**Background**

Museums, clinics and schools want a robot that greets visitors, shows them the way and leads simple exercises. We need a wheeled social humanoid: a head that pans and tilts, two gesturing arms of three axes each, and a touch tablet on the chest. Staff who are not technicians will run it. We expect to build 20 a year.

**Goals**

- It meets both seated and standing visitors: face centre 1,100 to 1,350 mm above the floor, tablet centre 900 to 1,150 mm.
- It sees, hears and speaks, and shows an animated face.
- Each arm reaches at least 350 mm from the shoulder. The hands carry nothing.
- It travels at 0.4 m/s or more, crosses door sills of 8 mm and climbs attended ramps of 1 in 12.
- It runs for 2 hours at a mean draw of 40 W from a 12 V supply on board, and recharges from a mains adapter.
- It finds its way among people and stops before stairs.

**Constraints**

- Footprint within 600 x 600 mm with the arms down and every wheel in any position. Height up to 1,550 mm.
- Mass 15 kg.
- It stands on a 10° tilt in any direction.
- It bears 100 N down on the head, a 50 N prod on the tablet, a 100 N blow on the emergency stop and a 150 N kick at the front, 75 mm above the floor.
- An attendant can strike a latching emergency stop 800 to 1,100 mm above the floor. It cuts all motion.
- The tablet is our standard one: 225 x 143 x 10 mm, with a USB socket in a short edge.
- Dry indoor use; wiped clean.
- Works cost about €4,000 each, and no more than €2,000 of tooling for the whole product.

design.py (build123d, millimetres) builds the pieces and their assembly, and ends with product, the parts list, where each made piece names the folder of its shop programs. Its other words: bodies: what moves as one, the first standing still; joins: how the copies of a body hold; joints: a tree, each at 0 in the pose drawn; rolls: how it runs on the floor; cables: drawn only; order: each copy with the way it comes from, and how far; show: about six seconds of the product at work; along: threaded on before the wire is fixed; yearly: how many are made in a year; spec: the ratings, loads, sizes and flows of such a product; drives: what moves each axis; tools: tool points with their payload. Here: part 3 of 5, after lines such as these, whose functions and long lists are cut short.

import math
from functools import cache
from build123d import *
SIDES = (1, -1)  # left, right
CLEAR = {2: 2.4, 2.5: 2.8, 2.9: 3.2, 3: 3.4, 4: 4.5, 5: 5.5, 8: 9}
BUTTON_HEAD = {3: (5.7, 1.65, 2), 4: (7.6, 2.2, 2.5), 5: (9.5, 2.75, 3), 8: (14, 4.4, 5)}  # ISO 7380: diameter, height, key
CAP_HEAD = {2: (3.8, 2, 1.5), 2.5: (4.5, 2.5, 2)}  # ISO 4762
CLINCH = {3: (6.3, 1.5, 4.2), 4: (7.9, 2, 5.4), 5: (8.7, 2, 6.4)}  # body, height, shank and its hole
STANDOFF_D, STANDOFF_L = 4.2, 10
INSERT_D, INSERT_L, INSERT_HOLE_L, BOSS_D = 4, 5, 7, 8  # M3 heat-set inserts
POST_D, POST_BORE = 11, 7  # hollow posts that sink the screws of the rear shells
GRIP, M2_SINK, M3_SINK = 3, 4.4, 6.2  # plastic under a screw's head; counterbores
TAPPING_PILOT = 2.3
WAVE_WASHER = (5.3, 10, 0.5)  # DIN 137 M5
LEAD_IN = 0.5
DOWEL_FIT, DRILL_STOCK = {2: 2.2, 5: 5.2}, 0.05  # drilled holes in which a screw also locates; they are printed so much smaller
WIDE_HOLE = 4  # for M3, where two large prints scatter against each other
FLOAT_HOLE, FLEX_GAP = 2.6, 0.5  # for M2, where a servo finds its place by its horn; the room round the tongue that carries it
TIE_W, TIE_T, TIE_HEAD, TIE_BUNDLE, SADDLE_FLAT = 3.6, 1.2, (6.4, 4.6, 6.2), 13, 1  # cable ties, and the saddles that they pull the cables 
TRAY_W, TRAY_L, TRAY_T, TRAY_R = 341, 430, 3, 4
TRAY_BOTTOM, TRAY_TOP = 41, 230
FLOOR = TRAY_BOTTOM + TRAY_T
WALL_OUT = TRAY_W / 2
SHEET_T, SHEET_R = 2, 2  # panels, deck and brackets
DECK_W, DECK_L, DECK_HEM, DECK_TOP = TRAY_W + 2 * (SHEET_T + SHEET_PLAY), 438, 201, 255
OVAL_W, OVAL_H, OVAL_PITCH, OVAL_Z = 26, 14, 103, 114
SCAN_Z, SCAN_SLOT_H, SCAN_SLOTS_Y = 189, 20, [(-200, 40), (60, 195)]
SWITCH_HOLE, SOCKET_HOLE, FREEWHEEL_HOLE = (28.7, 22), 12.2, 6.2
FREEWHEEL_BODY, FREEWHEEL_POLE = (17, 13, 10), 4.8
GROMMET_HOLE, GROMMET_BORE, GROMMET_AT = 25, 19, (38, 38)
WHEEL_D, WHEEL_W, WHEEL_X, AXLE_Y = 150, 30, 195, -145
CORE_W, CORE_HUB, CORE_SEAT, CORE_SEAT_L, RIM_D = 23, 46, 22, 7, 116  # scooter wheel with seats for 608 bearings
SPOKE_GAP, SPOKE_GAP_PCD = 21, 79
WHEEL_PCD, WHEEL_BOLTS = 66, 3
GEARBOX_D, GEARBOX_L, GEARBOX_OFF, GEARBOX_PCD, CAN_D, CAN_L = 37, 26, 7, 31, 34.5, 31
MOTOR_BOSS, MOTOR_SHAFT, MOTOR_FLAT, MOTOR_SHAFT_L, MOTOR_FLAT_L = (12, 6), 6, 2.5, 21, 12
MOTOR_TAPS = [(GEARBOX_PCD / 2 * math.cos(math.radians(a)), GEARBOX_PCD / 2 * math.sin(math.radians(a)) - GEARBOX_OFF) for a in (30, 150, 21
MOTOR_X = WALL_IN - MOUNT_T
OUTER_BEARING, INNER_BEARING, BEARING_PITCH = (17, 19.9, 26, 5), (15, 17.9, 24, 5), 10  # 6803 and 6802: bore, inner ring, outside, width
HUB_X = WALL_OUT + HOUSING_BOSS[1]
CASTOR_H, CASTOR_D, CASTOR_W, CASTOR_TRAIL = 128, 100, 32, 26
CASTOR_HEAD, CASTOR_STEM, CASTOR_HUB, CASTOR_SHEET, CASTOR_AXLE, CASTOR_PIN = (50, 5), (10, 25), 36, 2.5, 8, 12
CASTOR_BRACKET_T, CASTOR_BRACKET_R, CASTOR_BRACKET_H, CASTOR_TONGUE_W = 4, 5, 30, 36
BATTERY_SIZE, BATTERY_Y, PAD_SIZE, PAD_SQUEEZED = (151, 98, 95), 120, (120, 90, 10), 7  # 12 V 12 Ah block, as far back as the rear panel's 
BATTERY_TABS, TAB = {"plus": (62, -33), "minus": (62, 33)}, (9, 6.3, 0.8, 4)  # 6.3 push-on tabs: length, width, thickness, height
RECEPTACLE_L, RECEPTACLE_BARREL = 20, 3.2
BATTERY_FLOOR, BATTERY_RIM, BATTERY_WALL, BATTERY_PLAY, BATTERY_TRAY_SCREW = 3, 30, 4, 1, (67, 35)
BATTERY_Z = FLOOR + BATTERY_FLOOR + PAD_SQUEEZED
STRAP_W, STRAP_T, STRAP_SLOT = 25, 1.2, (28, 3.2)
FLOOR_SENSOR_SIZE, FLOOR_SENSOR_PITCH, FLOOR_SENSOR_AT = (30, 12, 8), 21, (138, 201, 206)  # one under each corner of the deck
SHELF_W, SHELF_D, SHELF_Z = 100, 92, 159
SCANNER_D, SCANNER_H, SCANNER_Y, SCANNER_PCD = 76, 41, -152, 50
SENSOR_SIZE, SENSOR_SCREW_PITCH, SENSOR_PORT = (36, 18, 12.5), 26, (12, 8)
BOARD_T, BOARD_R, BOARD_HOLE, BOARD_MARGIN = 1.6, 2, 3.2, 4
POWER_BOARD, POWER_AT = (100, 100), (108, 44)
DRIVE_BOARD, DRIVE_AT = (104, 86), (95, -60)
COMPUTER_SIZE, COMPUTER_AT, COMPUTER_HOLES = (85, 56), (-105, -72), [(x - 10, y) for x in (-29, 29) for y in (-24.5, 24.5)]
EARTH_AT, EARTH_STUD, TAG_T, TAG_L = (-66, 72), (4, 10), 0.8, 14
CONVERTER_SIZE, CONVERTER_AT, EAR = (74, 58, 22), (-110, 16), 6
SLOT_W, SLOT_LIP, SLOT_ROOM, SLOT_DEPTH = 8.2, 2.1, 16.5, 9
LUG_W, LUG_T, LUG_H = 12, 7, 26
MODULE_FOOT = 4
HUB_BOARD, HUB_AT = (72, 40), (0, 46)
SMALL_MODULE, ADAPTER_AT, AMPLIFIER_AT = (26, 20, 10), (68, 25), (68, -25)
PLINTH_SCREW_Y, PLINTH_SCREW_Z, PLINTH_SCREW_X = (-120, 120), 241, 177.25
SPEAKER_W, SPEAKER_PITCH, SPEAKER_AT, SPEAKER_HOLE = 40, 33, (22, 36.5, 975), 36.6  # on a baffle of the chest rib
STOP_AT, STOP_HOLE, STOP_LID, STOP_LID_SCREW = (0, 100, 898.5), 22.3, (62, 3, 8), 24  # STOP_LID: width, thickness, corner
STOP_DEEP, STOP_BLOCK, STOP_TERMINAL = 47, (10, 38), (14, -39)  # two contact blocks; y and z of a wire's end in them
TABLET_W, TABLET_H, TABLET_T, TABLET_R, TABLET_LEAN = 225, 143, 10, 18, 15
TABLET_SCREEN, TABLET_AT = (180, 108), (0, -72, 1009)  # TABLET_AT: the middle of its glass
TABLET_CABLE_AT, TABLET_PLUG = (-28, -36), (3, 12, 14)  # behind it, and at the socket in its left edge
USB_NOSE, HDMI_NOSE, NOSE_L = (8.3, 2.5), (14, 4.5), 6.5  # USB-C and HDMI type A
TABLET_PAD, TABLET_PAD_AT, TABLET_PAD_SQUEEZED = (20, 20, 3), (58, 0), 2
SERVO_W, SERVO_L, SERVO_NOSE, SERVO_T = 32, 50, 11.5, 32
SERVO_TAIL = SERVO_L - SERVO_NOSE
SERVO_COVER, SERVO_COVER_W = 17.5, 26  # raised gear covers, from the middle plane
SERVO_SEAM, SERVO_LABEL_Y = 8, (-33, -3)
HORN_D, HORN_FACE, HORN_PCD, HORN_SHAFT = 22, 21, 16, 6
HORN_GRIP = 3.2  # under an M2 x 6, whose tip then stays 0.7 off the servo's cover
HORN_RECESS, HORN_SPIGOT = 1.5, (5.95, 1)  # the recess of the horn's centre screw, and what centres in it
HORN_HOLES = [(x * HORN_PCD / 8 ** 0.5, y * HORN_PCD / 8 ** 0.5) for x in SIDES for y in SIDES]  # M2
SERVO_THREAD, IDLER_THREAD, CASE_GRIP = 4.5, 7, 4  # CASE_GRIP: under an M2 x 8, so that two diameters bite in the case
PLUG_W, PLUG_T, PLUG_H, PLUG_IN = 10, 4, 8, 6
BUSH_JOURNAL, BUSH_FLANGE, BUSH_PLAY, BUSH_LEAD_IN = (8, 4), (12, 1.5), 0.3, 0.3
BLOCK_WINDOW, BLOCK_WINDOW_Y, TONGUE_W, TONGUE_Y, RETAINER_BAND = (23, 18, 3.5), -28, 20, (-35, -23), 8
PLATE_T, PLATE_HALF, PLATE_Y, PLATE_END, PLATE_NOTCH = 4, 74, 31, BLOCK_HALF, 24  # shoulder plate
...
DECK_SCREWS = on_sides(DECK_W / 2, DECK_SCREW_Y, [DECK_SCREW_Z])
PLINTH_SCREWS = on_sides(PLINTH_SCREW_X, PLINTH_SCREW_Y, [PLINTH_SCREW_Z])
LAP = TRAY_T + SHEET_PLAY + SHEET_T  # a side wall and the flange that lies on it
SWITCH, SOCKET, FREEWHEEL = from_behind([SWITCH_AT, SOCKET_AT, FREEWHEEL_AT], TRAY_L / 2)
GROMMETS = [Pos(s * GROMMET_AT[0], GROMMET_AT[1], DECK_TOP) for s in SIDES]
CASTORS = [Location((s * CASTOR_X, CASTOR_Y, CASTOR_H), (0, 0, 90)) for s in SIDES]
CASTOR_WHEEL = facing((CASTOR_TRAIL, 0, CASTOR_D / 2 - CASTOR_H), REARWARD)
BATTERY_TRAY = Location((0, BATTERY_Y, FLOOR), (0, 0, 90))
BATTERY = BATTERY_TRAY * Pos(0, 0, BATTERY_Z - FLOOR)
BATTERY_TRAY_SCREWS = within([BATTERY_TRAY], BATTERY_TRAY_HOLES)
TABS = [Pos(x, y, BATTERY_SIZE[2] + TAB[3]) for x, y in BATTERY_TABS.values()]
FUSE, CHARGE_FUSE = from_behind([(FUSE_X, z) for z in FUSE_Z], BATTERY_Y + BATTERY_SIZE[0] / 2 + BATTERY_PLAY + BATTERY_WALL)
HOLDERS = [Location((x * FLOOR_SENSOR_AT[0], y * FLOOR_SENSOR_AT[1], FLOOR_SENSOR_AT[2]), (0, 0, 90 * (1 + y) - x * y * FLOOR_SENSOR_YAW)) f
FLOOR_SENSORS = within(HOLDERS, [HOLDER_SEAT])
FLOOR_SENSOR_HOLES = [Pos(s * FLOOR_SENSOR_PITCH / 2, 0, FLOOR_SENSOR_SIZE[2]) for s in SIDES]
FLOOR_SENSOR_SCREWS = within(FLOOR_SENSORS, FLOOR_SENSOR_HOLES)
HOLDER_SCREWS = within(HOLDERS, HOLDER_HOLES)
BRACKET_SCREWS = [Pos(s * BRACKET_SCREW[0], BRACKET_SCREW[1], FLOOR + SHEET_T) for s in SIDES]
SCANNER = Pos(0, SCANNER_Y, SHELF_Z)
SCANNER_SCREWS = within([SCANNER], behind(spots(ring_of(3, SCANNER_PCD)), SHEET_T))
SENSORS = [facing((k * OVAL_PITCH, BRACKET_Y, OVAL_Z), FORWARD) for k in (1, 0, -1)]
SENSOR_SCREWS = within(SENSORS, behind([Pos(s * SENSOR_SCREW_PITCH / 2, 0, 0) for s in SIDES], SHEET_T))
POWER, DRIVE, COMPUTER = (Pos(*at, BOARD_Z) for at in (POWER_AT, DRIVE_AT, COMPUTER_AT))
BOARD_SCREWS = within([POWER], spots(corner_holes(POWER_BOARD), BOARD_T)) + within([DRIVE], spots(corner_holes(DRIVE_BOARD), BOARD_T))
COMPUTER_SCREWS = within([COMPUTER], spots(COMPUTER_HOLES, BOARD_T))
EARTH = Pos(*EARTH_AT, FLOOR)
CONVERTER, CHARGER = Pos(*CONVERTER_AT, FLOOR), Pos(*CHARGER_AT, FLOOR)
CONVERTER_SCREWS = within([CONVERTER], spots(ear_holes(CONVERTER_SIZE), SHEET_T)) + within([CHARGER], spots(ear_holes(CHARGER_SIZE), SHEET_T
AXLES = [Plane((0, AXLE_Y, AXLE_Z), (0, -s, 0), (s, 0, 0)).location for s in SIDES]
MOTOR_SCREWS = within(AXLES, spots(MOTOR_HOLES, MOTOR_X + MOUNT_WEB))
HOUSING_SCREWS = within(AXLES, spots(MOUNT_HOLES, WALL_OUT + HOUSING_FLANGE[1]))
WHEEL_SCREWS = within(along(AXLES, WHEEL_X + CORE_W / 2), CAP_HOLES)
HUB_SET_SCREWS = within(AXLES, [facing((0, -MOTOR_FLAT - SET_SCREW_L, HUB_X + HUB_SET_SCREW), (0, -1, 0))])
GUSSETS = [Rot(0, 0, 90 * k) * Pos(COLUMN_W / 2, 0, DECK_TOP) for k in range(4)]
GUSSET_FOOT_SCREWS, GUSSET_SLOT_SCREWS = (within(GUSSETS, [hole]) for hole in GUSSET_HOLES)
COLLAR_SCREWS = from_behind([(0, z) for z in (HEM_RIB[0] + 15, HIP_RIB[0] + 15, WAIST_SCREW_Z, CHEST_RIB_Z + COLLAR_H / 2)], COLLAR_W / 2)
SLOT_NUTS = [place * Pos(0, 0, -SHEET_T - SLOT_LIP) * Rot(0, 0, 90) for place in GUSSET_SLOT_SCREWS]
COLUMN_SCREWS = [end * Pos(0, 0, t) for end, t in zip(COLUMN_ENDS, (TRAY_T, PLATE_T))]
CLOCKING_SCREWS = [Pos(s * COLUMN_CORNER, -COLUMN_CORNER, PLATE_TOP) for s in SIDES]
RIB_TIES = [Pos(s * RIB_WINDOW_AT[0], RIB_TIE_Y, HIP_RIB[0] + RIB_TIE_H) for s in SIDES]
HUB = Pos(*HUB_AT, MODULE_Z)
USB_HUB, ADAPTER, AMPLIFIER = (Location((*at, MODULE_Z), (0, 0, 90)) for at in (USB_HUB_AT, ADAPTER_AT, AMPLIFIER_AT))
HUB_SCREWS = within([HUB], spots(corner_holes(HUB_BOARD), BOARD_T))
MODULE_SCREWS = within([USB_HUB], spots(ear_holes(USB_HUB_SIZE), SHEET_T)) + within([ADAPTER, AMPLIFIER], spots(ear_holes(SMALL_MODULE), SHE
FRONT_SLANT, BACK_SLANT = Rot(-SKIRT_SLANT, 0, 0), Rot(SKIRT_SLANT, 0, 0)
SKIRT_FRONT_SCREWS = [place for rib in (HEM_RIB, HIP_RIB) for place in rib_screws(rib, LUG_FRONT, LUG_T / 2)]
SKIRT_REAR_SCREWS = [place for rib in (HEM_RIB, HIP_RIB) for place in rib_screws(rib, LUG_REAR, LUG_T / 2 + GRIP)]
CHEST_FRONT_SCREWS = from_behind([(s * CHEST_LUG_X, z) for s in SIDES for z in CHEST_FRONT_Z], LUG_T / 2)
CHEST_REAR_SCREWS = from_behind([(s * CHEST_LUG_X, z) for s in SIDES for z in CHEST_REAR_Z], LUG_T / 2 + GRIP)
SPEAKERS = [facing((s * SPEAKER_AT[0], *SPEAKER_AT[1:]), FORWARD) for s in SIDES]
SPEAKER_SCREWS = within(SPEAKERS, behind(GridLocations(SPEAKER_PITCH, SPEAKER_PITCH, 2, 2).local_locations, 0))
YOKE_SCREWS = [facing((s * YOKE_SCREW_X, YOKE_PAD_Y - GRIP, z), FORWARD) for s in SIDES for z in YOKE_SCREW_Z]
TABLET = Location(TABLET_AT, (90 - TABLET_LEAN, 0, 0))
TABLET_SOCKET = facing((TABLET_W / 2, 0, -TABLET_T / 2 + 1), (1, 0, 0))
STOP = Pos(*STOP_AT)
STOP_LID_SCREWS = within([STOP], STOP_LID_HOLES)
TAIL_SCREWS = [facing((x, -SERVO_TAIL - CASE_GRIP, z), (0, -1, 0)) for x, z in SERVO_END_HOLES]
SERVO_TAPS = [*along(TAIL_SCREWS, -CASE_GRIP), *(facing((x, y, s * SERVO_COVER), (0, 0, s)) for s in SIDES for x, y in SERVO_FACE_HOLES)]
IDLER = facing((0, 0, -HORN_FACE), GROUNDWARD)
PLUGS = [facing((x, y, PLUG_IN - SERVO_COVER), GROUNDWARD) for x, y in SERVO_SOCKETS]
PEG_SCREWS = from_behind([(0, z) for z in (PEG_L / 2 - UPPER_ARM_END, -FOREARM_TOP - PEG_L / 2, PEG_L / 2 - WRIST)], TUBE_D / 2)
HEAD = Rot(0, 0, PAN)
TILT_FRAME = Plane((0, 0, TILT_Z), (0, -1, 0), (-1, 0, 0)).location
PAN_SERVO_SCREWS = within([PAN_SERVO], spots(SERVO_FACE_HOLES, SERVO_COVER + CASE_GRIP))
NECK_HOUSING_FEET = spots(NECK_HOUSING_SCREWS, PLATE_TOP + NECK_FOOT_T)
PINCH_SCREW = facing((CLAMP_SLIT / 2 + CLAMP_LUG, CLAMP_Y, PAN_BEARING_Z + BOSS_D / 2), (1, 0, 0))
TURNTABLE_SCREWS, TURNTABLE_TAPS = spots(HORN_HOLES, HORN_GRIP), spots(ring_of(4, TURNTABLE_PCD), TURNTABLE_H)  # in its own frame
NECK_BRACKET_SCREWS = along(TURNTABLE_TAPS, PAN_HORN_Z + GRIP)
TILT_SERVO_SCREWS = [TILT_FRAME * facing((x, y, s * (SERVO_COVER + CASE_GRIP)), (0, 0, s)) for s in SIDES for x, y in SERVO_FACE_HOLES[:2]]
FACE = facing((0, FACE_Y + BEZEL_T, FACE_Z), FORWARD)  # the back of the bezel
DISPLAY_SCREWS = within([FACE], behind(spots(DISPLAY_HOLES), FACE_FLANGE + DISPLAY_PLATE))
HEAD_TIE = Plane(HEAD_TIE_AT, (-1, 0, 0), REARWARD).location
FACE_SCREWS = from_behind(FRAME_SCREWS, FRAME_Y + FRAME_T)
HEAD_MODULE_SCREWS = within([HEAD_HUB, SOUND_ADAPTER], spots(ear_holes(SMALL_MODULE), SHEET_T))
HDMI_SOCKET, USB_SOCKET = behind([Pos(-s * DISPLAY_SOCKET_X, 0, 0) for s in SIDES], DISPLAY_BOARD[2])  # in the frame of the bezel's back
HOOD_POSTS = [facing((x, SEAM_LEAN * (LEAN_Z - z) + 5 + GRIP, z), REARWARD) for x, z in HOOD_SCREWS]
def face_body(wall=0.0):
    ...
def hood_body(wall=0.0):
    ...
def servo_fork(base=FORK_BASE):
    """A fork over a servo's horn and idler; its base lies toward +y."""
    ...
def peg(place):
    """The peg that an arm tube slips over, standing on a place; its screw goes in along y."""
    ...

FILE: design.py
# ================================================================ arms, hanging from the roll axis
def arm_tube(top, bottom):
    with BuildPart() as tube:
        with BuildSketch(Plane.XY.offset(bottom)):
            RectangleRounded(TUBE_W, TUBE_D, TUBE_R)
            RectangleRounded(TUBE_W - 2 * TUBE_WALL, TUBE_D - 2 * TUBE_WALL, TUBE_R - TUBE_WALL, mode=CUT)
        extrude(amount=top - bottom)
        bore(PEG_SCREWS, CLEAR[2.9], -TUBE_WALL, 0)
    return tube.part


@cache
def make_upper_arm():
    width, depth, thick = ARM_FLANGE
    with BuildPart() as arm:
        with BuildSketch(Plane.XY.offset(-SERVO_TAIL)):
            RectangleRounded(width, depth, 4)
        extrude(amount=-thick)
        chamfer(arm.edges().group_by(Axis.Z)[0], 1.5)
        add(arm_tube(-SERVO_TAIL - thick, -UPPER_ARM_END))
        sunk(within([Rot(90, 0, 0)], TAIL_SCREWS), 2, M2_SINK, CASE_GRIP)
        with BuildSketch(Plane.XZ):  # the elbow's cable runs inside
            with Locations(*[(0, z) for z in ARM_CABLE_Z]):
                RectangleRounded(*ARM_CABLE_SLOT, 3)
        extrude(amount=TUBE_D, dir=REARWARD, mode=CUT)
    return arm.part


@cache
def make_forearm():
    return arm_tube(-FOREARM_TOP, -WRIST)


@cache
def make_left_hand():
    with BuildPart() as hand:
        add(skin([oval(*row, 20) for row in eased(PALM, 16)]))
        for y, length in FINGERS:
            rows = [(KNUCKLES - share * length, x, r) for share, x, r in FINGER[::-1]]
            add(skin([oval(z, x - 1.15 * r, x + 1.15 * r, y - r, y + r, 2.2, 12) for z, x, r in eased(rows, 14)]))
        add(skin([oval(z, x - r, x + r, y - r, y + r, 2, 12) for z, x, y, r in eased(THUMB, 14)]))
        add(peg(HOME))
    return hand.part


@cache
def make_right_hand():
    with BuildPart() as hand:
        add(make_left_hand())
        mirror(about=Plane.YZ, mode=Mode.REPLACE)
    return hand.part


# ================================================================ neck
@cache
def make_neck_housing():
    """A bridge over the pan servo. The head's bearing stands on its floor in a slit clamp. The servo hangs on two arms, which take its torque and give along the axis."""
    under, half, y, wall, (gate, foot) = PAN_HORN_Z - HORN_FACE + SERVO_COVER, NECK_HOUSING_W / 2, NECK_HOUSING_Y, NECK_HOUSING_WALL, NECK_HOUSING_FOOT
    clear, floor, top, side, r, lug = under + FLEX_GAP, PAN_BEARING_Z, PAN_BEARING_Z + BOSS_D, SERVO_W / 2 + 1, CLAMP_D / 2, CLAMP_SLIT / 2 + CLAMP_LUG
    tip, root = (-v for v in TONGUE_Y)
    with BuildPart() as housing:
        with BuildSketch(Plane.XZ.offset(y - wall), Plane.XZ.offset(-y)):
            Polygon(*mirrored([(0, PLATE_TOP), (foot, PLATE_TOP), (foot, NECK_HOUSING_ARCH), (half, floor), (0, floor)]), align=None)
        extrude(amount=wall)
        add(block((-side - wall, side + wall), (-y, y), (floor - 12, floor)))
        add([block((-gate, gate), (0, y), (PLATE_TOP, NECK_HOUSING_ARCH)), block((-side, side), (wall - y, y), (PLATE_TOP, clear))], mode=CUT)
        add([block((s * gate, s * foot), (t * y, t * PLATE_Y), (PLATE_TOP, PLATE_TOP + NECK_FOOT_T)) for s in SIDES for t in SIDES])
        with BuildSketch(Plane.XY.offset(clear)):
            Polygon(*mirrored([(0, root + 3), (TONGUE_W / 2, root + 3), (half - 8, y), (half, y), (TONGUE_W / 2, tip - 2), (0, tip - 2)]), align=None)
        extrude(amount=floor - clear, dir=SKYWARD)
        add(block((-TONGUE_W / 2, TONGUE_W / 2), (root, tip), (under, under + CASE_GRIP)))
        add([rod(HOME, CLAMP_D, floor, top), rod(PINCH_SCREW, BOSS_D, -2 * lug, 0), block((-lug, lug), (CLAMP_Y, 0), (floor, top))])
        bore([HOME], PAN_BEARING[2] + CLAMP_PLAY, floor, top)
        chamfer(housing.edges().filter_by(GeomType.CIRCLE).group_by(Axis.Z)[-1].sort_by(SortBy.RADIUS)[0], LEAD_IN)
        add(block((-half, half), (-y - 1, 0), (floor, floor + 1)), mode=CUT)  # frees the clamp's two jaws from the floor
        add(block((-CLAMP_SLIT / 2, CLAMP_SLIT / 2), (-2 * r, 0), (floor, top)), mode=CUT)
        bore([HOME], PAN_SHOULDER, under, floor)
        bore([PINCH_SCREW], CLEAR[3], -lug, 0)
        bore([PINCH_SCREW], INSERT_D, -2 * lug, -lug)
        bore(PAN_SERVO_SCREWS, FLOAT_HOLE, -CASE_GRIP, 0)
        bore(NECK_HOUSING_FEET, CLEAR[3], -NECK_FOOT_T, 0)
    return housing.part


@cache
def make_turntable():
    (spigot_d, spigot_l), seat, shoulder, r, c = HORN_SPIGOT, TURNTABLE_SEAT / 2, TURNTABLE_SEAT_L, TURNTABLE_D / 2, LEAD_IN
    with BuildPart() as table:
        revolve(turned([(0, -spigot_l), (spigot_d / 2 - BUSH_LEAD_IN, -spigot_l), (spigot_d / 2, BUSH_LEAD_IN - spigot_l), (spigot_d / 2, 0), (seat - c, 0), (seat, c), (seat, shoulder),
                        (r, shoulder), (r, TURNTABLE_H - c), (r - c, TURNTABLE_H), (0, TURNTABLE_H)]))
        sunk(TURNTABLE_SCREWS, 2, M2_SINK, HORN_GRIP, TURNTABLE_H)
        bore(TURNTABLE_TAPS, 3, -TURNTABLE_THREAD, 0)  # M3
        bore(TURNTABLE_TAPS, 2.5, -TURNTABLE_THREAD - 2, 0)
    return table.part


@cache
def make_neck_bracket():
    """A box for the tilt servo. The mast at its back reaches up into the head, and stops the tilt on a long lever."""
    (inner, depth, top), (wall, heel), (front, back) = NECK_CHEEK, MAST_FOOT, MAST_Y
    rear = wall + CASE_GRIP
    with BuildPart() as bracket:
        with BuildSketch(Plane.XY.offset(NECK_Z)):
            with Locations((0, (rear - NECK_D / 2) / 2)):
                RectangleRounded(NECK_W, rear + NECK_D / 2, 4)
        extrude(amount=NECK_NOTCH_Z - NECK_Z)
        chamfer(bracket.edges().group_by(Axis.Z)[0], 1)
        add([block((-inner, inner), (-NECK_D, wall), (NECK_Z + NECK_BASE, top)), block((-NECK_W, NECK_W), (-NECK_D, -depth / 2), (NECK_Z + NECK_BASE, top))], mode=CUT)
        add([block((s * inner, s * NECK_W / 2), (-depth / 2, 0), (NECK_NOTCH_Z, top)) for s in SIDES])
        with BuildSketch(Plane.YZ):
            Polygon((wall, NECK_Z), (heel, NECK_Z), (heel, NECK_NOTCH_Z), (back, MAST_KNEE[2]), (back, MAST_TOP - 1), (back - 1, MAST_TOP), (front + 1, MAST_TOP), (front, MAST_TOP - 1),
                    (front, MAST_KNEE[1]), (wall, MAST_KNEE[0]), align=None)
        extrude(amount=MAST_W / 2, both=True)
        face = NECK_BOSS_PLAY - CASE_GRIP
        with Locations(*along(TILT_SERVO_SCREWS, face)):  # bosses, tapered to lead the servo in
            Cone(2.7, 3.5, FORK_LEAD_IN, align=UP)
        add([rod(screw, 7, face + FORK_LEAD_IN, 1) for screw in TILT_SERVO_SCREWS])
        sunk(TILT_SERVO_SCREWS, 2, M2_SINK, CASE_GRIP)
        bore([HOME], TURNTABLE_D + 0.4, NECK_Z, PAN_HORN_Z + TURNTABLE_H)
        sunk(NECK_BRACKET_SCREWS, 3, M3_SINK, above=NECK_BASE)
    return bracket.part


# ================================================================ head
@cache
def make_head_frame():
    """A fork on the tilt servo, a loop round the neck's mast, a platform, and a strutted upright for the face shell and two modules."""
    low, high = TILT_Z + FORK_THROAT, TILT_Z + FORK_THROAT + FORK_BASE
    (x, z0), (_, z1) = FRAME_SCREWS[:2]
    shelf_x, shelf_z = 2 * HEAD_MODULE_AT[0] + 1, HEAD_MODULE_AT[1] + SMALL_MODULE[1] / 2 + 2
    feet = along(HEAD_MODULE_SCREWS, -SHEET_T)
    side, (loop_in, loop_out), (bar_low, bar_high) = Plane((0, 0, TILT_Z), (0, 1, 0), (1, 0, 0)), STOP_LOOP_X, STOP_BAR_Z
    # Each of the loop's two bars lands flat on its face of the mast, a little past that end of the tilt
    front_bar, rear_bar = ([Vector(y, z).rotate(Axis.Z, turn) for y, z in ((y1, bar_low), (y1, bar_high), (y0, bar_high), (y0, bar_low))]
                           for y0, y1, turn in ((MAST_Y[0] - STOP_BAR, MAST_Y[0], TILT_STOP), (MAST_Y[1], MAST_Y[1] + STOP_BAR, -TILT_STOP)))
    with BuildPart() as frame:
        add(TILT_FRAME * servo_fork())
        add(block((-HORN_FACE, HORN_FACE), (FRAME_Y, 0), (low, high - 2)))
        with BuildSketch(Plane.XZ.offset(-FRAME_Y)) as upright:
            Polygon(*mirrored([(0, low), (34, low), (x + 4.5, z0 - 6), (x + 4.5, z1 + 4.5), (shelf_x + 8, z1 + 4.5), (shelf_x, shelf_z), (0, shelf_z)]), align=None)
            Polygon(*mirrored([(0, z0 - 6), (56, z0 - 6), (x - 10, z0 + 4), (x - 10, z1 - 7), (0, z1 - 7)]), align=None, mode=CUT)
            fillet([corner for corner in upright.vertices() if abs(corner.X) > 1], 4)
        extrude(amount=FRAME_T, dir=REARWARD)
        for s in SIDES:
            with BuildSketch(Plane.YZ.offset(s * 17)):
                Polygon((FRAME_Y + 1, high - 3), (8, high - 3), (FRAME_Y + 1, z0 - 7), align=None)
            extrude(amount=1.5, both=True)
            root = Vector(s * STRUT_ROOT[0], STRUT_ROOT[1], high - 1.5)
            runs = [Vector(s * end[0], FRAME_Y + FRAME_T / 2, end[1]) - root for end in STRUT_ENDS]
            add([Pos(root) * Solid.make_sphere(STRUT_D / 2 + 0.7), *(Solid.make_cylinder(STRUT_D / 2, run.length + 12, Plane(root, z_dir=run)) for run in runs)])
        add(block((-120, 120), (FRAME_Y, FACE_Y), (low, z1 + 40)), mode=CUT)
        with BuildSketch(side):
            Polygon(*front_bar, align=None)
            Polygon(*rear_bar, align=None)
        extrude(amount=loop_in, both=True)
        with BuildSketch(side.offset(loop_in), side.offset(-loop_out)):
            Polygon((4 - CHEEK_R, FORK_THROAT + 5), (CHEEK_R - 4, FORK_THROAT + 5), *rear_bar[:3], *front_bar[1:], align=None)
            offset(amount=-STOP_BAR - 1, kind=Kind.INTERSECTION, mode=CUT)
        extrude(amount=loop_out - loop_in)
        tie_x, _, tie_z = HEAD_TIE_AT
        add([saddle(HEAD_TIE, -16, 6), block((tie_x, -loop_out), (-9, -3), (tie_z - 6, tie_z + SADDLE_FLAT))])
        add([rod(foot, 7, -MODULE_FOOT, 0) for foot in feet])
        bore(feet, TAPPING_PILOT, -MODULE_FOOT - FRAME_T, 0)
        bore(FACE_SCREWS, CLEAR[3], -FRAME_T, 0)
    return frame.part


def neck_opening():
    """Cuts the opening in the head's underside, for the neck and the cables behind it."""
    width, front, back = NECK_OPENING
    with BuildSketch(Plane.XY.offset(TILT_Z - 25)) as opening:
        with Locations((0, (front + back) / 2)):
            RectangleRounded(width, back - front, 8)
    extrude(opening.sketch, 42, mode=CUT)


@cache
def make_face_shell():
    frame_seats, hood_seats = along(FACE_SCREWS, -FRAME_T), along(HOOD_POSTS, -GRIP)
    lugs = []
    for seat, length, inset in [*((seat, 30, 0) for seat in frame_seats), *((seat, 18, 8) for seat in hood_seats)]:
        x, y, z = seat.position
        lugs.append(rod(seat, BOSS_D, -length, 0).fuse(block((x, math.copysign(160, x)), (y - inset, y - length), (z - 3.25, z + 3.25))))
    with BuildPart() as shell:
        add(face_body())
        add(face_body(HEAD_WALL).cut(*lugs), mode=CUT)
        add([rod(seat, BOSS_D, -9, 0) for seat in hood_seats])
        bore(frame_seats + hood_seats, INSERT_D, -INSERT_HOLE_L, 0)
        with BuildSketch(Plane(FACE)):
            Rectangle(DISPLAY_SIZE[0] + 2 * POCKET_PLAY, DISPLAY_SIZE[1] + 2 * POCKET_PLAY)
            with GridLocations(0, 2 * BAR_MIDDLE - 8, 1, 2):  # notches for the camera's and the microphone's leads
                Rectangle(4, 11)
        extrude(amount=FACE_FLANGE + 0.2, both=True, mode=CUT)
        bore(along(DISPLAY_SCREWS, -DISPLAY_PLATE), CLEAR[3], -FACE_FLANGE - 1, 0.2)
        neck_opening()
    return shell.part


@cache
def make_hood():
    with BuildPart() as hood:
        add(hood_body())
        add(hood_body(HEAD_WALL).cut(*(rod(post, POST_D, -GRIP - 1.5, 160) for post in HOOD_POSTS)), mode=CUT)
        sunk(HOOD_POSTS, 3, POST_BORE, above=160)
        bore(HOOD_POSTS, WIDE_HOLE, -GRIP, 0)
        bore(HOOD_POSTS, BOSS_D + 1.2, -GRIP - 2, -GRIP)
        neck_opening()
    return hood.part


@cache
def make_face_bezel():
    """In the frame of its back face. It holds the display's glass, the camera and the microphone."""
    step, deep = WINDOW_STEP
    with BuildPart() as bezel:
        with BuildSketch():
            RectangleRounded(BEZEL_W, BEZEL_H, BEZEL_R)
        extrude(amount=BEZEL_T)
        fillet(bezel.edges().group_by(Axis.Z)[-1], BEZEL_EDGE)
        with BuildSketch(Plane.XY.offset(BEZEL_T)):
            RectangleRounded(WINDOW_W + 2 * step, WINDOW_H + 2 * step, WINDOW_R + step)
        extrude(amount=-deep, mode=CUT)
        with BuildSketch():
            RectangleRounded(WINDOW_W, WINDOW_H, WINDOW_R)
        extrude(amount=BEZEL_T, mode=CUT)
        Box(DISPLAY_SIZE[0] + 2 * POCKET_PLAY, DISPLAY_SIZE[1] + 2 * POCKET_PLAY, DISPLAY_SIZE[2] - FACE_FLANGE + POCKET_PLAY, align=UP, mode=CUT)
        bore(spots(DISPLAY_HOLES), INSERT_D - DRILL_STOCK, 0, INSERT_HOLE_L - 1)  # drilled in a jig, to meet the display's ears
        with Locations((0, BAR_MIDDLE)):
            Box(*(size + POCKET_PLAY for size in CAMERA_SIZE), align=UP, mode=CUT)
        bore([Pos(0, BAR_MIDDLE)], CAMERA_LENS, 0, BEZEL_T)
        bore([Pos(0, -BAR_MIDDLE)], MIC_SIZE[0] + POCKET_PLAY, 0, MIC_SIZE[1] + POCKET_PLAY)
        bore([Pos(0, -BAR_MIDDLE)], 1.5, 0, BEZEL_T)
    return bezel.part


# ================================================================ circuit boards, bare
def circuit_board(size):
    with BuildPart() as board:
        with BuildSketch():
            RectangleRounded(*size, BOARD_R)
            with Locations(*corner_holes(size)):
                Circle(BOARD_HOLE / 2, mode=CUT)
        extrude(amount=BOARD_T)
    return board.part


@cache
def make_power_board():
    return circuit_board(POWER_BOARD)


@cache
def make_drive_board():
    return circuit_board(DRIVE_BOARD)


@cache
def make_servo_hub_board():
    return circuit_board(HUB_BOARD)


# ================================================================ bought: fasteners and bearings
def key_socket(key, top, depth):
    """Cuts a hexagon socket in the screw that is being built."""
    with BuildSketch(Plane.XY.offset(top)) as socket:
        RegularPolygon(key / 2, 6, major_radius=False)
    extrude(socket.sketch, -depth, mode=CUT)


@cache
def make_button_screw(d, length):
    head, height, key = BUTTON_HEAD[d]
    with BuildPart() as screw:
        revolve(turned([(0, -length), (0.4 * d, -length), (d / 2, 0.1 * d - length), (d / 2, 0), (head / 2, 0), (head / 2, 0.2 * height), (0.4 * head, 0.65 * height), (0.65 * key, height), (0, height)]))
        key_socket(key, height, 0.6 * height)
    return screw.part

@cache
def make_cap_screw(d, length):
    head, height, key = CAP_HEAD[d]
    with BuildPart() as screw:
        revolve(turned([(0, -length), (0.4 * d, -length), (d / 2, 0.1 * d - length), (d / 2, 0), (head / 2, 0), (head / 2, height), (0, height)]))
        key_socket(key, height, 0.55 * height)
    return screw.part


@cache
def make_set_screw(length):
    with BuildPart() as screw:
        Cylinder(2, length, align=DOWN)
        chamfer(screw.edges().group_by(Axis.Z)[0], 0.45)
        key_socket(2, 0, 1.5)
    return screw.part


@cache
def make_tapping_screw(length):
    with BuildPart() as screw:
        revolve(turned([(0, -length), (0.3, -length), (1.45, 2.3 - length), (1.45, 0), (2.75, 0), (2.75, 1.3), (1.8, 2.4), (0, 2.4)]))
        add([block((-1.4, 1.4), (-0.35, 0.35), (1.2, 3)), block((-0.35, 0.35), (-1.4, 1.4), (1.2, 3))], mode=CUT)
    return screw.part


@cache
def make_sleeve(inner, outer, z0, z1):
    """Inserts, standoffs, washers, round nuts and bearing rings."""
    with BuildPart() as sleeve:
        add(rod(HOME, outer, z0, z1))
        bore([HOME], inner, z0, z1)
    return sleeve.part


def make_inner_ring(bearing):
    return make_sleeve(*bearing[:2], 0, bearing[3])


def make_outer_ring(bearing):
    return make_sleeve(bearing[1] + 0.1, bearing[2], 0, bearing[3])


@cache
def make_clinch_nut(d):
    body, height, shank = CLINCH[d]
    with BuildPart() as nut:
        revolve(turned([(d / 2, -0.9), (shank / 2, -0.9), (shank / 2, 0), (body / 2, 0), (body / 2, height), (d / 2, height)]))
    return nut.part


@cache
def make_stud(d, length):
    with BuildPart() as stud:
        Cylinder(d / 2, length, align=UP)
        chamfer(stud.edges().group_by(Axis.Z)[-1], 0.45)
    return stud.part


@cache
def make_nut(d, flats, height):
    with BuildPart() as nut:
        with BuildSketch():
            RegularPolygon(flats / 2, 6, major_radius=False)
            Circle(d / 2, mode=CUT)
        extrude(amount=height)
    return nut.part


@cache
def make_lock_nut(d, flats, metal, height):
    with BuildPart() as nut:
        add([make_nut(d, flats, metal), make_sleeve(d, flats - 1, metal, height)])
    return nut.part


@cache
def make_slot_nut():
    """Slot nut M5 for an 8 mm slot. Its sprung ball bears on the slot's floor, and keeps it where it is put."""
    with BuildPart() as nut:
        with BuildSketch(Plane.YZ):
            Polygon(*mirrored([(0, -4.2), (6.2, -4.2), (8, -2.4), (8, 0), (3.9, 0), (3.9, 1.6), (0, 1.6)]), align=None)
        extrude(amount=9, both=True)
        add(rod(Pos(6, 0), 3, SLOT_LIP - SLOT_DEPTH, -4.2))  # the ball
        bore([HOME], 5, -5, 2)
    return nut.part


@cache
def make_grommet():
    r, lip = GROMMET_HOLE / 2, GROMMET_HOLE / 2 + 2.5
    with BuildPart() as grommet:
        revolve(turned([(GROMMET_BORE / 2, 2), (lip - 1, 2), (lip, 0), (r, 0), (r, -SHEET_T), (lip, -SHEET_T), (r, -SHEET_T - 2.5), (GROMMET_BORE / 2, -SHEET_T - 2.5)]))
    return grommet.part


@cache
def make_cable_tie():
    r, head = TIE_BUNDLE / 2, TIE_HEAD
    with BuildPart() as tie:
        with BuildSketch():
            Circle(r + TIE_T)
            Rectangle(r + TIE_T, r + TIE_T, align=Align.MAX)
            Circle(r, mode=CUT)
            Rectangle(r, r, align=Align.MAX, mode=CUT)
        extrude(amount=TIE_W / 2, both=True)
        with Locations((-r - TIE_T / 2, -r - head[1] / 2)):
            Box(*head)
    return tie.part


# ================================================================ bought: drives and wheels
@cache
def make_gear_motor():
    end = -GEARBOX_L - CAN_L
    middle = Pos(0, -GEARBOX_OFF)
    with BuildPart() as motor:
        add([rod(middle, GEARBOX_D, -GEARBOX_L, 0), rod(middle, CAN_D, end, -GEARBOX_L), rod(HOME, MOTOR_BOSS[0], 0, MOTOR_BOSS[1])])
        add([rod(middle, 10, end - 2.5, end), rod(middle, CAN_D - 2, end - 4.1, end - 2.5), rod(middle, 14, end - 13, end)])  # encoder board and magnet
        add(block((-7.5, 7.5), (-GEARBOX_OFF - 15, -GEARBOX_OFF - 9), (end - 10, end - 3)))  # six-pin socket
        bore([HOME], MOTOR_SHAFT + 0.06, -6, MOTOR_BOSS[1])
        bore(spots(MOTOR_TAPS), 3, -4.5, 0)
    return motor.part


@cache
def make_motor_shaft():
    with BuildPart() as shaft:
        add(rod(HOME, MOTOR_SHAFT - 0.02, -5.9, MOTOR_SHAFT_L))
        chamfer(shaft.edges().group_by(Axis.Z)[-1], 0.4)
        add(block((-3, 3), (-4, -MOTOR_FLAT), (MOTOR_SHAFT_L - MOTOR_FLAT_L, MOTOR_SHAFT_L)), mode=CUT)
    return shaft.part


@cache
def make_tyre():
    with BuildPart() as tyre:
        with BuildSketch(Plane.XZ):
            with Locations((RIM_D / 2, 0)):
                Ellipse((WHEEL_D - RIM_D) / 2, WHEEL_W / 2)
                Rectangle(WHEEL_W, WHEEL_W, align=(Align.MAX, Align.CENTER), mode=CUT)
        revolve()
    return tyre.part


@cache
def make_wheel_core():
    half, hub, rim = CORE_W / 2, CORE_HUB / 2, RIM_D / 2
    side = [(8, half - CORE_SEAT_L), (CORE_SEAT / 2, half - CORE_SEAT_L), (CORE_SEAT / 2, half), (hub, half), (hub + 3, 6), (rim - 6, 5), (rim - 3, WHEEL_W / 2 - 1), (rim, WHEEL_W / 2 - 1)]
    with BuildPart() as core:
        revolve(turned([*side, *((r, -z) for r, z in side[::-1])]))
        bore(spots(ring_of(2 * WHEEL_BOLTS, SPOKE_GAP_PCD)), SPOKE_GAP, -half, half)
    return core.part


@cache
def make_castor_head():
    (head_d, head_h), (stem_d, stem_l) = CASTOR_HEAD, CASTOR_STEM
    under = -head_h - CASTOR_SHEET - 0.4
    with BuildPart() as head:
        Cylinder(head_d / 2, head_h, align=DOWN)
        fillet(head.edges().sort_by(Axis.Z)[-1], head_h / 2)
        add([rod(HOME, CASTOR_PIN, under, 0), rod(HOME, CASTOR_PIN + 5, under - 2, under), rod(HOME, stem_d, 0, stem_l)])  # the king pin, its riveted end, and the M10 stem
        chamfer(head.edges().sort_by(Axis.Z)[-1], 1)
    return head.part


@cache
def make_castor_fork():
    top, width, half = -CASTOR_HEAD[1] - 0.2, 0.7 * CASTOR_HEAD[0], CASTOR_HUB / 2
    with BuildPart() as fork:
        with BuildSketch(Plane.XZ):
            with Locations((0, top - CASTOR_SHEET / 2)):
                Rectangle(width, CASTOR_SHEET)
            with Locations((CASTOR_TRAIL, CASTOR_D / 2 - CASTOR_H)):
                Circle(1.3 * CASTOR_AXLE)
            make_hull()
        extrude(amount=half + CASTOR_SHEET, both=True)
        add([rod(HOME, CASTOR_HEAD[0], top - CASTOR_SHEET, top), rod(CASTOR_WHEEL, 1.7 * CASTOR_AXLE, -half - CASTOR_SHEET - 3, half + CASTOR_SHEET + 3)])
        add(block((-CASTOR_D, CASTOR_D), (-half, half), (-CASTOR_H, top - CASTOR_SHEET)), mode=CUT)
        add(rod(CASTOR_WHEEL, CASTOR_AXLE, -half, half))
        bore([HOME], CASTOR_PIN + 0.2, top - CASTOR_SHEET, top)
    return fork.part


@cache
def make_castor_wheel():
    half, web = CASTOR_W / 2, 0.74 * CASTOR_D
    with BuildPart() as wheel:
        add(rod(CASTOR_WHEEL, CASTOR_D, -half, half))
        fillet(wheel.edges().filter_by(GeomType.CIRCLE), CASTOR_W / 5)
        add([rod(CASTOR_WHEEL, web, s * half / 2, s * half) for s in SIDES], mode=CUT)
        add(rod(CASTOR_WHEEL, 2.3 * CASTOR_AXLE, 0.2 - CASTOR_HUB / 2, CASTOR_HUB / 2 - 0.2))
        bore([CASTOR_WHEEL], CASTOR_AXLE + 0.2, -CASTOR_HUB, CASTOR_HUB)
    return wheel.part


@cache
def make_servo_case():
    with BuildPart() as case:
        with BuildSketch() as outline:
            with Locations((0, SERVO_NOSE)):
                Rectangle(SERVO_W, SERVO_L, align=(Align.CENTER, Align.MAX))
            fillet(outline.vertices().group_by(Axis.Y)[-1], 11)
            fillet(outline.vertices().group_by(Axis.Y)[0], 2)
        extrude(amount=SERVO_T / 2, both=True)
        with BuildSketch() as cover:
            with Locations((0, SERVO_NOSE - 0.3)):
                Rectangle(SERVO_COVER_W, SERVO_L - 0.3, align=(Align.CENTER, Align.MAX))
            fillet(cover.vertices().group_by(Axis.Y)[-1], 11)
        extrude(amount=SERVO_COVER, both=True)
        with BuildSketch(*(Plane.XY.offset(s * SERVO_SEAM) for s in SIDES)):  # seams of the case's three parts
            add(outline.sketch_local)
            offset(amount=-0.3, mode=CUT)
        extrude(amount=0.2, both=True, mode=CUT)
        add([block((s * SERVO_W / 2, s * (SERVO_W / 2 - 0.3)), SERVO_LABEL_Y, (2 - SERVO_SEAM, SERVO_SEAM - 2)) for s in SIDES], mode=CUT)  # recesses for the labels
        add(rod(HOME, HORN_D - 1, -HORN_FACE, 0))  # idler boss
        add([block((s * SERVO_W / 2, s * (SERVO_W / 2 - 1.5)), (y - 2.5, y + 2.5), (z * 9, z * 13.5)) for s in SIDES for z in SIDES for y in (-8, -16, -24, -32)], mode=CUT)  # nut pockets
        bore([HOME], HORN_SHAFT + 0.06, 9.9, SERVO_COVER)
        bore([IDLER], 3, -IDLER_THREAD, 0)
        bore(SERVO_TAPS, 2, -SERVO_THREAD, 0)
        add([plug * block((-PLUG_W / 2, PLUG_W / 2), (-PLUG_T / 2, PLUG_T / 2), (0, PLUG_H)) for plug in PLUGS], mode=CUT)
    return case.part


@cache
def make_servo_horn():
    with BuildPart() as horn:
        add([rod(HOME, HORN_D, SERVO_COVER + 0.1, HORN_FACE), rod(HOME, HORN_SHAFT, 10, HORN_FACE)])
        bore(spots(HORN_HOLES), 2, SERVO_COVER, HORN_FACE)
        bore([HOME], HORN_SHAFT, HORN_FACE - HORN_RECESS, HORN_FACE)
    return horn.part


@cache
def make_bus_plug():
    with BuildPart() as plug:
        Box(PLUG_W + 0.04, PLUG_T + 0.04, PLUG_H, align=UP)  # a friction fit
        chamfer(plug.edges().filter_by(Axis.Z).group_by(Axis.Y)[-1], 0.8)  # keyed
    return plug.part


# ================================================================ bought: supply and controls
@cache
def make_battery():
    with BuildPart() as battery:
        with BuildSketch():
            RectangleRounded(*BATTERY_SIZE[:2], 3)
        extrude(amount=BATTERY_SIZE[2])
        fillet(battery.edges().group_by(Axis.Z)[-1], 2)
        length, width, thick, height = TAB
        for tab in TABS:
            add([tab * block((0, thick), (-width / 2, width / 2), (-height, thick / 2)), tab * block((-length, 0), (-width / 2, width / 2), (-thick / 2, thick / 2))])
    return battery.part


@cache
def make_tab_receptacle():
    """Its sleeve covers the battery's tab down to the lid; the wire is crimped in its barrel."""
    length, width, thick, height = TAB
    with BuildPart() as receptacle:
        add(block((-RECEPTACLE_L, 2), (-4.5, 4.5), (0.2 - height, 2.5)))
        add(block((0, 2), (-width / 2 - 0.2, width / 2 + 0.2), (-height, thick)), mode=CUT)
        add(block((-length - 1, 0), (-width / 2, width / 2), (0.02 - thick / 2, thick / 2 - 0.02)), mode=CUT)  # a friction fit
        bore([facing((0, 0, 0), (-1, 0, 0))], RECEPTACLE_BARREL, length, RECEPTACLE_L)
    return receptacle.part


@cache
def make_battery_strap():
    """Over the battery, through the slots beside it and under the floor."""
    low, high = TRAY_BOTTOM - FLOOR, BATTERY_Z + BATTERY_SIZE[2] - FLOOR
    with BuildPart() as strap:
        with BuildSketch(Plane.YZ), Locations((0, (low + high) / 2)):
            RectangleRounded(BATTERY_SIZE[1] + 2 * STRAP_T, high - low + 2 * STRAP_T, STRAP_T)
            Rectangle(BATTERY_SIZE[1], high - low, mode=CUT)
        extrude(amount=STRAP_W / 2, both=True)
        with Locations((0, 0, high)):  # cam buckle
            Box(STRAP_W + 7, 38, 10, align=UP)
    return strap.part


@cache
def make_stop_body():
    with BuildPart() as body:
        add([rod(HOME, 29.5, 0, 11), rod(HOME, 22, -13, 0)])
        bore([HOME], 18.3, 5, 11)
    return body.part


@cache
def make_stop_head():
    with BuildPart() as head:
        add(rod(HOME, 40, 20, 39))
        fillet(head.edges().group_by(Axis.Z)[-1], 9.5)
        add(rod(HOME, 18, 10.2, 20))
    return head.part


@cache
def make_stop_contacts():
    (width, length), (y, z) = STOP_BLOCK, STOP_TERMINAL
    with BuildPart() as contacts:
        add(block((-14.75, 14.75), (-14.75, 14.75), (-19, -13)))
        add([block((s * 0.15, s * (width - 0.15)), (-length / 2, length / 2), (-STOP_DEEP, -19)) for s in SIDES])
        bore(GridLocations(width, 2 * y, 2, 2).local_locations, 6.5, -STOP_DEEP, 2 - STOP_DEEP)  # terminal screws
        with Locations((0, 0, z)), GridLocations(width, length, 2, 2):  # the wires go in at the blocks' ends
            Box(4.5, length - 2 * y, 4.5, mode=CUT)
    return contacts.part


@cache
def make_main_switch():
    (length, width), end = SWITCH_HOLE, SWITCH_HOLE[0] / 2 - 0.2
    with BuildPart() as switch:
        Box(31, 25, 2.2, align=UP)
        Box(length - 0.3, width - 0.3, 17, align=DOWN)
        with BuildSketch(Plane.XZ):  # snap wedges
            Polygon((end, -SHEET_T), (end + 0.75, -SHEET_T - 0.3), (end, -11), align=None)
            mirror(about=Plane.YZ)
        extrude(amount=5, both=True)
        with BuildSketch(Plane.XZ):  # rocker
            Polygon((-12, 2), (12, 2), (12, 6), (0, 3), (-12, 3), align=None)
        extrude(amount=9, both=True)
        add([block((x - 0.4, x + 0.4), (-3.15, 3.15), (-26, -17)) for x in (0, 10)])
    return switch.part


@cache
def make_fuse_holder():
    with BuildPart() as holder:
        add([rod(HOME, 15.5, 0, 2), rod(HOME, 13, 2, 11), rod(HOME, 12, -12, 0), rod(HOME, 11, -32, -12)])
        add([block((x - 0.4, x + 0.4), (-2.4, 2.4), (-40, -32)) for x in (-4, 4)])
    return holder.part


@cache
def make_charging_socket():
    with BuildPart() as socket:
        add([rod(HOME, 13.8, 0, 2), rod(HOME, 12, -14, 0)])
        add(make_sleeve(2.45, 6.3, -8, 2), mode=CUT)
        add([block((x - 0.25, x + 0.25), (-1.2, 1.2), (-20, -14)) for x in (-4, 0, 4)])  # switch, sleeve, pin
    return socket.part


@cache
def make_freewheel_switch():
    """Its case lies against the panel's back."""
    width, height, depth = FREEWHEEL_BODY
    back = -SHEET_T - depth
    with BuildPart() as switch:
        add([block((-width / 2, width / 2), (-height / 2, height / 2), (back, -SHEET_T)), rod(HOME, 6, -SHEET_T, 7), rod(Pos(0, 0, 4) * Rot(6, 0, 0), 2.8, 0, 13)])
        with Locations((0, 0, back)), GridLocations(FREEWHEEL_POLE, FREEWHEEL_POLE, 3, 3):
            Box(2, 0.8, 4, align=DOWN)
    return switch.part


@cache
def make_ring_terminal():
    with BuildPart() as terminal:
        with BuildSketch():
            Circle(4)
            Rectangle(4, TAG_L, align=(Align.CENTER, Align.MIN))
            Circle(2.15, mode=CUT)
        extrude(amount=TAG_T)
        add(rod(facing((0, TAG_L, 2.1), FORWARD), 4.2, 0, 7))
    return terminal.part


# ================================================================ bought: electronics
@cache
def make_module(size, hole):
    """A boxed module with two ears, and its sockets on top."""
    length, width, height = size
    with BuildPart() as module:
        with BuildSketch():
            RectangleRounded(length, width, 2)
        extrude(amount=height)
        with BuildSketch():
            SlotCenterToCenter(length + 2 * EAR, 10)
        extrude(amount=SHEET_T)
        bore(spots(ear_holes(size)), hole, 0, SHEET_T)
        with Locations((0, 0, height)), GridLocations(length / 2, 0, 2, 1):
            Box(length / 4, width - 6, 1.5, align=DOWN, mode=CUT)
    return module.part


@cache
def make_computer():
    with BuildPart() as computer:
        with BuildSketch():
            RectangleRounded(*COMPUTER_SIZE, 3)
        extrude(amount=BOARD_T)
        bore(spots(COMPUTER_HOLES), 2.7, 0, BOARD_T)
        top = BOARD_T
        add([block((26, 44.5), (y - 7, y + 7), (top, top + 15.5)) for y in (-19, -1, 17.5)])  # USB and Ethernet
        add([block((x - 4, x + 4), (22, 29), (top, top + 3.2)) for x in (-31, -16, -3)])  # supply and video
        add(block((-35, 15), (-27, -22), (top, top + 8.5)))  # pin header
        add(block((-24, -2), (-11, 11), (top, top + 4)))  # processor under its heat sink
        add([block((x - 0.75, x + 0.75), (-11, 11), (top, top + 12)) for x in range(-23, -2, 4)])
    return computer.part


@cache
def make_laser_scanner():
    r, low, high = SCANNER_D / 2, SCAN_Z - SHELF_Z - 6, SCAN_Z - SHELF_Z + 6
    with BuildPart() as scanner:
        revolve(turned([(0, 0), (r, 0), (r, low - 4), (r - 3, low), (r - 4, high), (r - 3, high), (r - 3, SCANNER_H - 2), (r - 5, SCANNER_H), (0, SCANNER_H)]))
        bore(spots(ring_of(3, SCANNER_PCD)), 3, 0, 8)
    return scanner.part


@cache
def make_range_sensor():
    with BuildPart() as sensor:
        Box(*SENSOR_SIZE, align=UP)
        with BuildSketch(Plane.XY.offset(SENSOR_SIZE[2])):
            SlotOverall(OVAL_W - 0.8, OVAL_H - 0.8)
        extrude(amount=1.2)
        bore(spots([(-5.5, 0), (5.5, 0)]), 8, SENSOR_SIZE[2] - 1, SENSOR_SIZE[2] + 2)  # emitter and receiver
        Box(SENSOR_PORT[0] - 2, SENSOR_PORT[1] - 2, 3, align=DOWN)
        bore([Pos(s * SENSOR_SCREW_PITCH / 2, 0) for s in SIDES], 3, 0, 8)
    return sensor.part


@cache
def make_floor_sensor():
    height = FLOOR_SENSOR_SIZE[2]
    with BuildPart() as sensor:
        Box(*FLOOR_SENSOR_SIZE, align=UP)
        bore(spots([(-2.5, 0), (2.5, 0)], height), 4, -1, 0)  # emitter and receiver
        Box(SENSOR_PORT[0] - 2, SENSOR_PORT[1] - 2, 3, align=DOWN)
        bore(FLOOR_SENSOR_HOLES, CLEAR[2.9], -height, 0)
    return sensor.part


def socket_way(place, nose):
    """The room in a socket for its plug's nose."""
    return place * block((-nose[0] / 2, nose[0] / 2), (-nose[1] / 2, nose[1] / 2), (-NOSE_L - 0.5, 0))


@cache
def make_plug(body, nose):
    """It stands on the socket's mouth."""
    with BuildPart() as plug:
        with BuildSketch():
            RectangleRounded(*body[:2], 1.4)
        extrude(amount=body[2])
        Box(nose[0] + 0.04, nose[1] + 0.04, NOSE_L, align=DOWN)  # a friction fit
    return plug.part


@cache
def make_tablet_plug():
    """A flat angled plug; its lead leaves toward the tablet's back, along -y."""
    thick, width, length = TABLET_PLUG
    with BuildPart() as plug:
        add(block((-width / 2, width / 2), (3 - length, 3), (0, thick)))
        Box(USB_NOSE[0] + 0.04, USB_NOSE[1] + 0.04, NOSE_L, align=DOWN)  # a friction fit
    return plug.part


@cache
def make_tablet_pad():
    with BuildPart() as pad:
        Box(*TABLET_PAD, align=UP)
    return pad.part


@cache
def make_speaker():
    """Its cone faces -z."""
    with BuildPart() as speaker:
        with BuildSketch():
            RectangleRounded(SPEAKER_W, SPEAKER_W, 3.5)
            with GridLocations(SPEAKER_PITCH, SPEAKER_PITCH, 2, 2):
                Circle(1.6, mode=CUT)
        extrude(amount=SHEET_T)
        revolve(turned([(0, 2), (18, 2), (12, 8), (15, 8), (15, 18), (0, 18)]))
        revolve(turned([(0, 0), (17, 0), (6, 5), (0, 3)]), mode=CUT)
    return speaker.part


@cache
def make_tablet():
    with BuildPart() as tablet:
        with BuildSketch():
            RectangleRounded(TABLET_W, TABLET_H, TABLET_R)
        extrude(amount=-TABLET_T)
        fillet(tablet.edges().group_by(Axis.Z)[0], 4)
        chamfer(tablet.edges().group_by(Axis.Z)[-1], 0.6)
        with BuildSketch():
            Rectangle(*TABLET_SCREEN)
            with Locations((-101, 4)):  # earpiece
                SlotOverall(17, 2.4, rotation=90)
            with Locations((-101, 19)):  # camera
                Circle(2.5)
            with Locations((-101, -36)):  # light sensor
                Circle(1.6)
        extrude(amount=-1.5, mode=CUT)
        add(socket_way(TABLET_SOCKET, USB_NOSE), mode=CUT)
    return tablet.part


@cache
def make_tablet_screen():
    with BuildPart() as screen:
        Box(*TABLET_SCREEN, 1.5, align=DOWN)
    return screen.part


@cache
def make_face_display():
    """In the frame of the bezel's back."""
    width, height, thick = DISPLAY_SIZE
    with BuildPart() as display:
        with Locations((0, 0, -FACE_FLANGE)):
            Box(width, height, thick, align=UP)
        with BuildSketch(Plane.XY.offset(-FACE_FLANGE)):
            Rectangle(width, height)
            with GridLocations(2 * DISPLAY_HOLES[-1][0], 0, 2, 1):
                SlotCenterToCenter(2 * DISPLAY_HOLES[-1][1], 6.4, rotation=90)
        extrude(amount=-DISPLAY_PLATE)
        bore(spots(DISPLAY_HOLES), 3.2, -FACE_FLANGE - DISPLAY_PLATE, 0)
        Box(*DISPLAY_BOARD, align=DOWN)  # video and USB board
        add([socket_way(HDMI_SOCKET, HDMI_NOSE), socket_way(USB_SOCKET, USB_NOSE)], mode=CUT)
    return display.part


@cache
def make_camera():
    with BuildPart() as camera:
        Box(*CAMERA_SIZE, align=UP)
        add(rod(HOME, CAMERA_LENS - 0.4, 0, CAMERA_SIZE[2] + 2))
    return camera.part


@cache
def make_microphone():
    with BuildPart() as capsule:
        Cylinder(MIC_SIZE[0] / 2, MIC_SIZE[1], align=UP)
    return capsule.part


# ================================================================ where each copy stands; left comes before right
AT = {
    # Base box
    "Chassis tray": [HOME],
    "Front panel": [HOME],
    "Rear panel": [HOME],
    "Deck": [HOME],
    "Castor bracket": CASTOR_BRACKETS,
    "Battery tray": [BATTERY_TRAY],
    "Battery strap": [BATTERY_TRAY],
    "Battery pad": along([BATTERY_TRAY], BATTERY_FLOOR),
    "Sensor bracket": [HOME],
    "Panel screw": FRONT_SCREWS + REAR_SCREWS,
    "Panel clinch nut": behind(FRONT_SCREWS, LAP),
    "Castor bracket screw": CASTOR_WALL_SCREWS,
    "Castor bracket clinch nut": within(CASTOR_BRACKETS, behind(CASTOR_HOLES, CASTOR_BRACKET_T)),
    "Deck screw": DECK_SCREWS,
    "Tray clinch nut": behind(DECK_SCREWS, LAP) + behind(CONVERTER_SCREWS + BRACKET_SCREWS, SHEET_T + TRAY_T) + behind(BATTERY_TRAY_SCREWS, 2 * TRAY_T),
    "Battery tray screw, nylon patch": BATTERY_TRAY_SCREWS,
    "Bracket screw, thread lock": BRACKET_SCREWS,
    "Grommet": GROMMETS,
    # Wheels and castors
    "Motor mount": along(AXLES, MOTOR_X),
    "Gear motor": along(AXLES, MOTOR_X),
    "Gear motor shaft": along(AXLES, MOTOR_X),
    "Motor screw, thread lock": MOTOR_SCREWS,
    "Bearing housing": along(AXLES, WALL_OUT),
    "Housing screw": HOUSING_SCREWS,
    "Wheel bearing outer ring": along(AXLES, HUB_X - OUTER_BEARING[3]),
    "Wheel bearing inner ring": along(AXLES, HUB_X - OUTER_BEARING[3]),
    "Hub bearing outer ring": along(AXLES, HUB_X - BEARING_PITCH - INNER_BEARING[3]),
    "Hub bearing inner ring": along(AXLES, HUB_X - BEARING_PITCH - INNER_BEARING[3]),
    "Wheel hub": along(AXLES, HUB_X),
    "Hub set screw, thread lock": HUB_SET_SCREWS,
    "Tyre": along(AXLES, WHEEL_X),
    "Wheel core": along(AXLES, WHEEL_X),
    "Hub cap": along(AXLES, WHEEL_X + CORE_W / 2),
    "Wheel screw, thread lock": WHEEL_SCREWS,
    "Castor head": CASTORS,
    "Castor fork": CASTORS,
    "Castor wheel": CASTORS,
    "Castor nut": along(CASTORS, CASTOR_BRACKET_T),
    # Electrics in the base
    "Battery": [BATTERY],
    "Battery receptacle": within([BATTERY], TABS),
    "Power board": [POWER],
    "Drive board": [DRIVE],
    "Board standoff": along(BOARD_SCREWS, -BOARD_T - STANDOFF_L),
    "Board screw": BOARD_SCREWS,
    "Computer": [COMPUTER],
    "Computer standoff": along(COMPUTER_SCREWS, -BOARD_T - STANDOFF_L),
    "Computer screw": COMPUTER_SCREWS,
    "Converter": [CONVERTER],
    "Charger": [CHARGER],
    "Converter screw": CONVERTER_SCREWS,
    "Laser scanner": [SCANNER],
    "Range sensor": SENSORS,
    "Sensor screw": SCANNER_SCREWS + SENSOR_SCREWS,
    "Floor sensor": FLOOR_SENSORS,
    "Floor sensor screw": FLOOR_SENSOR_SCREWS,
    "Floor sensor holder": HOLDERS,
    "Holder screw": HOLDER_SCREWS,
    "Main switch": [SWITCH],
    "Fuse holder": [FUSE],
    "Charge fuse holder": [CHARGE_FUSE],
    "Charging socket": [SOCKET],
    "Panel nut": behind([FUSE, CHARGE_FUSE], BATTERY_WALL) + behind([SOCKET], SHEET_T),
    "Freewheel switch": [FREEWHEEL],
    "Freewheel switch nut": [FREEWHEEL],
    "Earth stud": along([EARTH], -TRAY_T),
    "Earth terminal": [EARTH],
    "Earth nut": along([EARTH], TAG_T),
    # Column, ribs and what they carry
    "Column": [HOME],
    "Column screw, thread lock": COLUMN_SCREWS,
    "Clocking screw": CLOCKING_SCREWS,
    "Gusset": GUSSETS,
    "Gusset screw, thread lock": GUSSET_FOOT_SCREWS + GUSSET_SLOT_SCREWS,
    "Gusset clinch nut": behind(GUSSET_FOOT_SCREWS, 2 * SHEET_T),
    "Slot nut": SLOT_NUTS,
    "Collar washer": COLLAR_SCREWS,
    "Collar screw": along(COLLAR_SCREWS, WAVE_WASHER[2]),
    "Hem rib": [HOME],
    "Hip rib": [HOME],
    "Chest rib": [HOME],
    "Rib insert": along(SKIRT_REAR_SCREWS + CHEST_REAR_SCREWS, -GRIP),
    "Servo hub board": [HUB],
    "USB hub": [USB_HUB],
    "Servo adapter": [ADAPTER],
    "Amplifier": [AMPLIFIER],
    "Cable tie": [*RIB_TIES, HEAD * HEAD_TIE],

    "Module screw": HUB_SCREWS + MODULE_SCREWS,
    # Shells and tablet
    "Plinth": [HOME],
    "Plinth washer": along(PLINTH_SCREWS, DECK_W / 2 - PLINTH_SCREW_X),
    "Plinth screw, nylon patch": PLINTH_SCREWS,
    "Plinth clinch nut": behind(PLINTH_SCREWS, PLINTH_SCREW_X - DECK_W / 2 + SHEET_T),
    "Skirt front": [FRONT_SLANT.inverse()],
    "Skirt back": [BACK_SLANT.inverse()],
    "Waist": [HOME],
    "Chest front": [HOME],
    "Chest back": [HOME],
    "Front shell screw": SKIRT_FRONT_SCREWS + CHEST_FRONT_SCREWS,
    "Front shell insert": along(SKIRT_FRONT_SCREWS + CHEST_FRONT_SCREWS, -LUG_T),
    "Back shell screw": SKIRT_REAR_SCREWS + CHEST_REAR_SCREWS,
    "Speaker": SPEAKERS,
    "Speaker screw": SPEAKER_SCREWS,
    "Stop button body": [STOP],
    "Stop button head": [STOP],
    "Stop button nut": along([STOP], SHEET_T - STOP_LID[1]),
    "Stop button contacts": [STOP],
    "Stop lid": [STOP],
    "Stop lid screw": STOP_LID_SCREWS,
    "Stop lid insert": along(STOP_LID_SCREWS, -STOP_LID[1]),
    "Yoke": [HOME],
    "Yoke screw": YOKE_SCREWS,
    "Yoke insert": along(YOKE_SCREWS, -GRIP),
    "Tablet": [TABLET],
    "Tablet screen": [TABLET],
    "Tablet plug": [TABLET * TABLET_SOCKET],
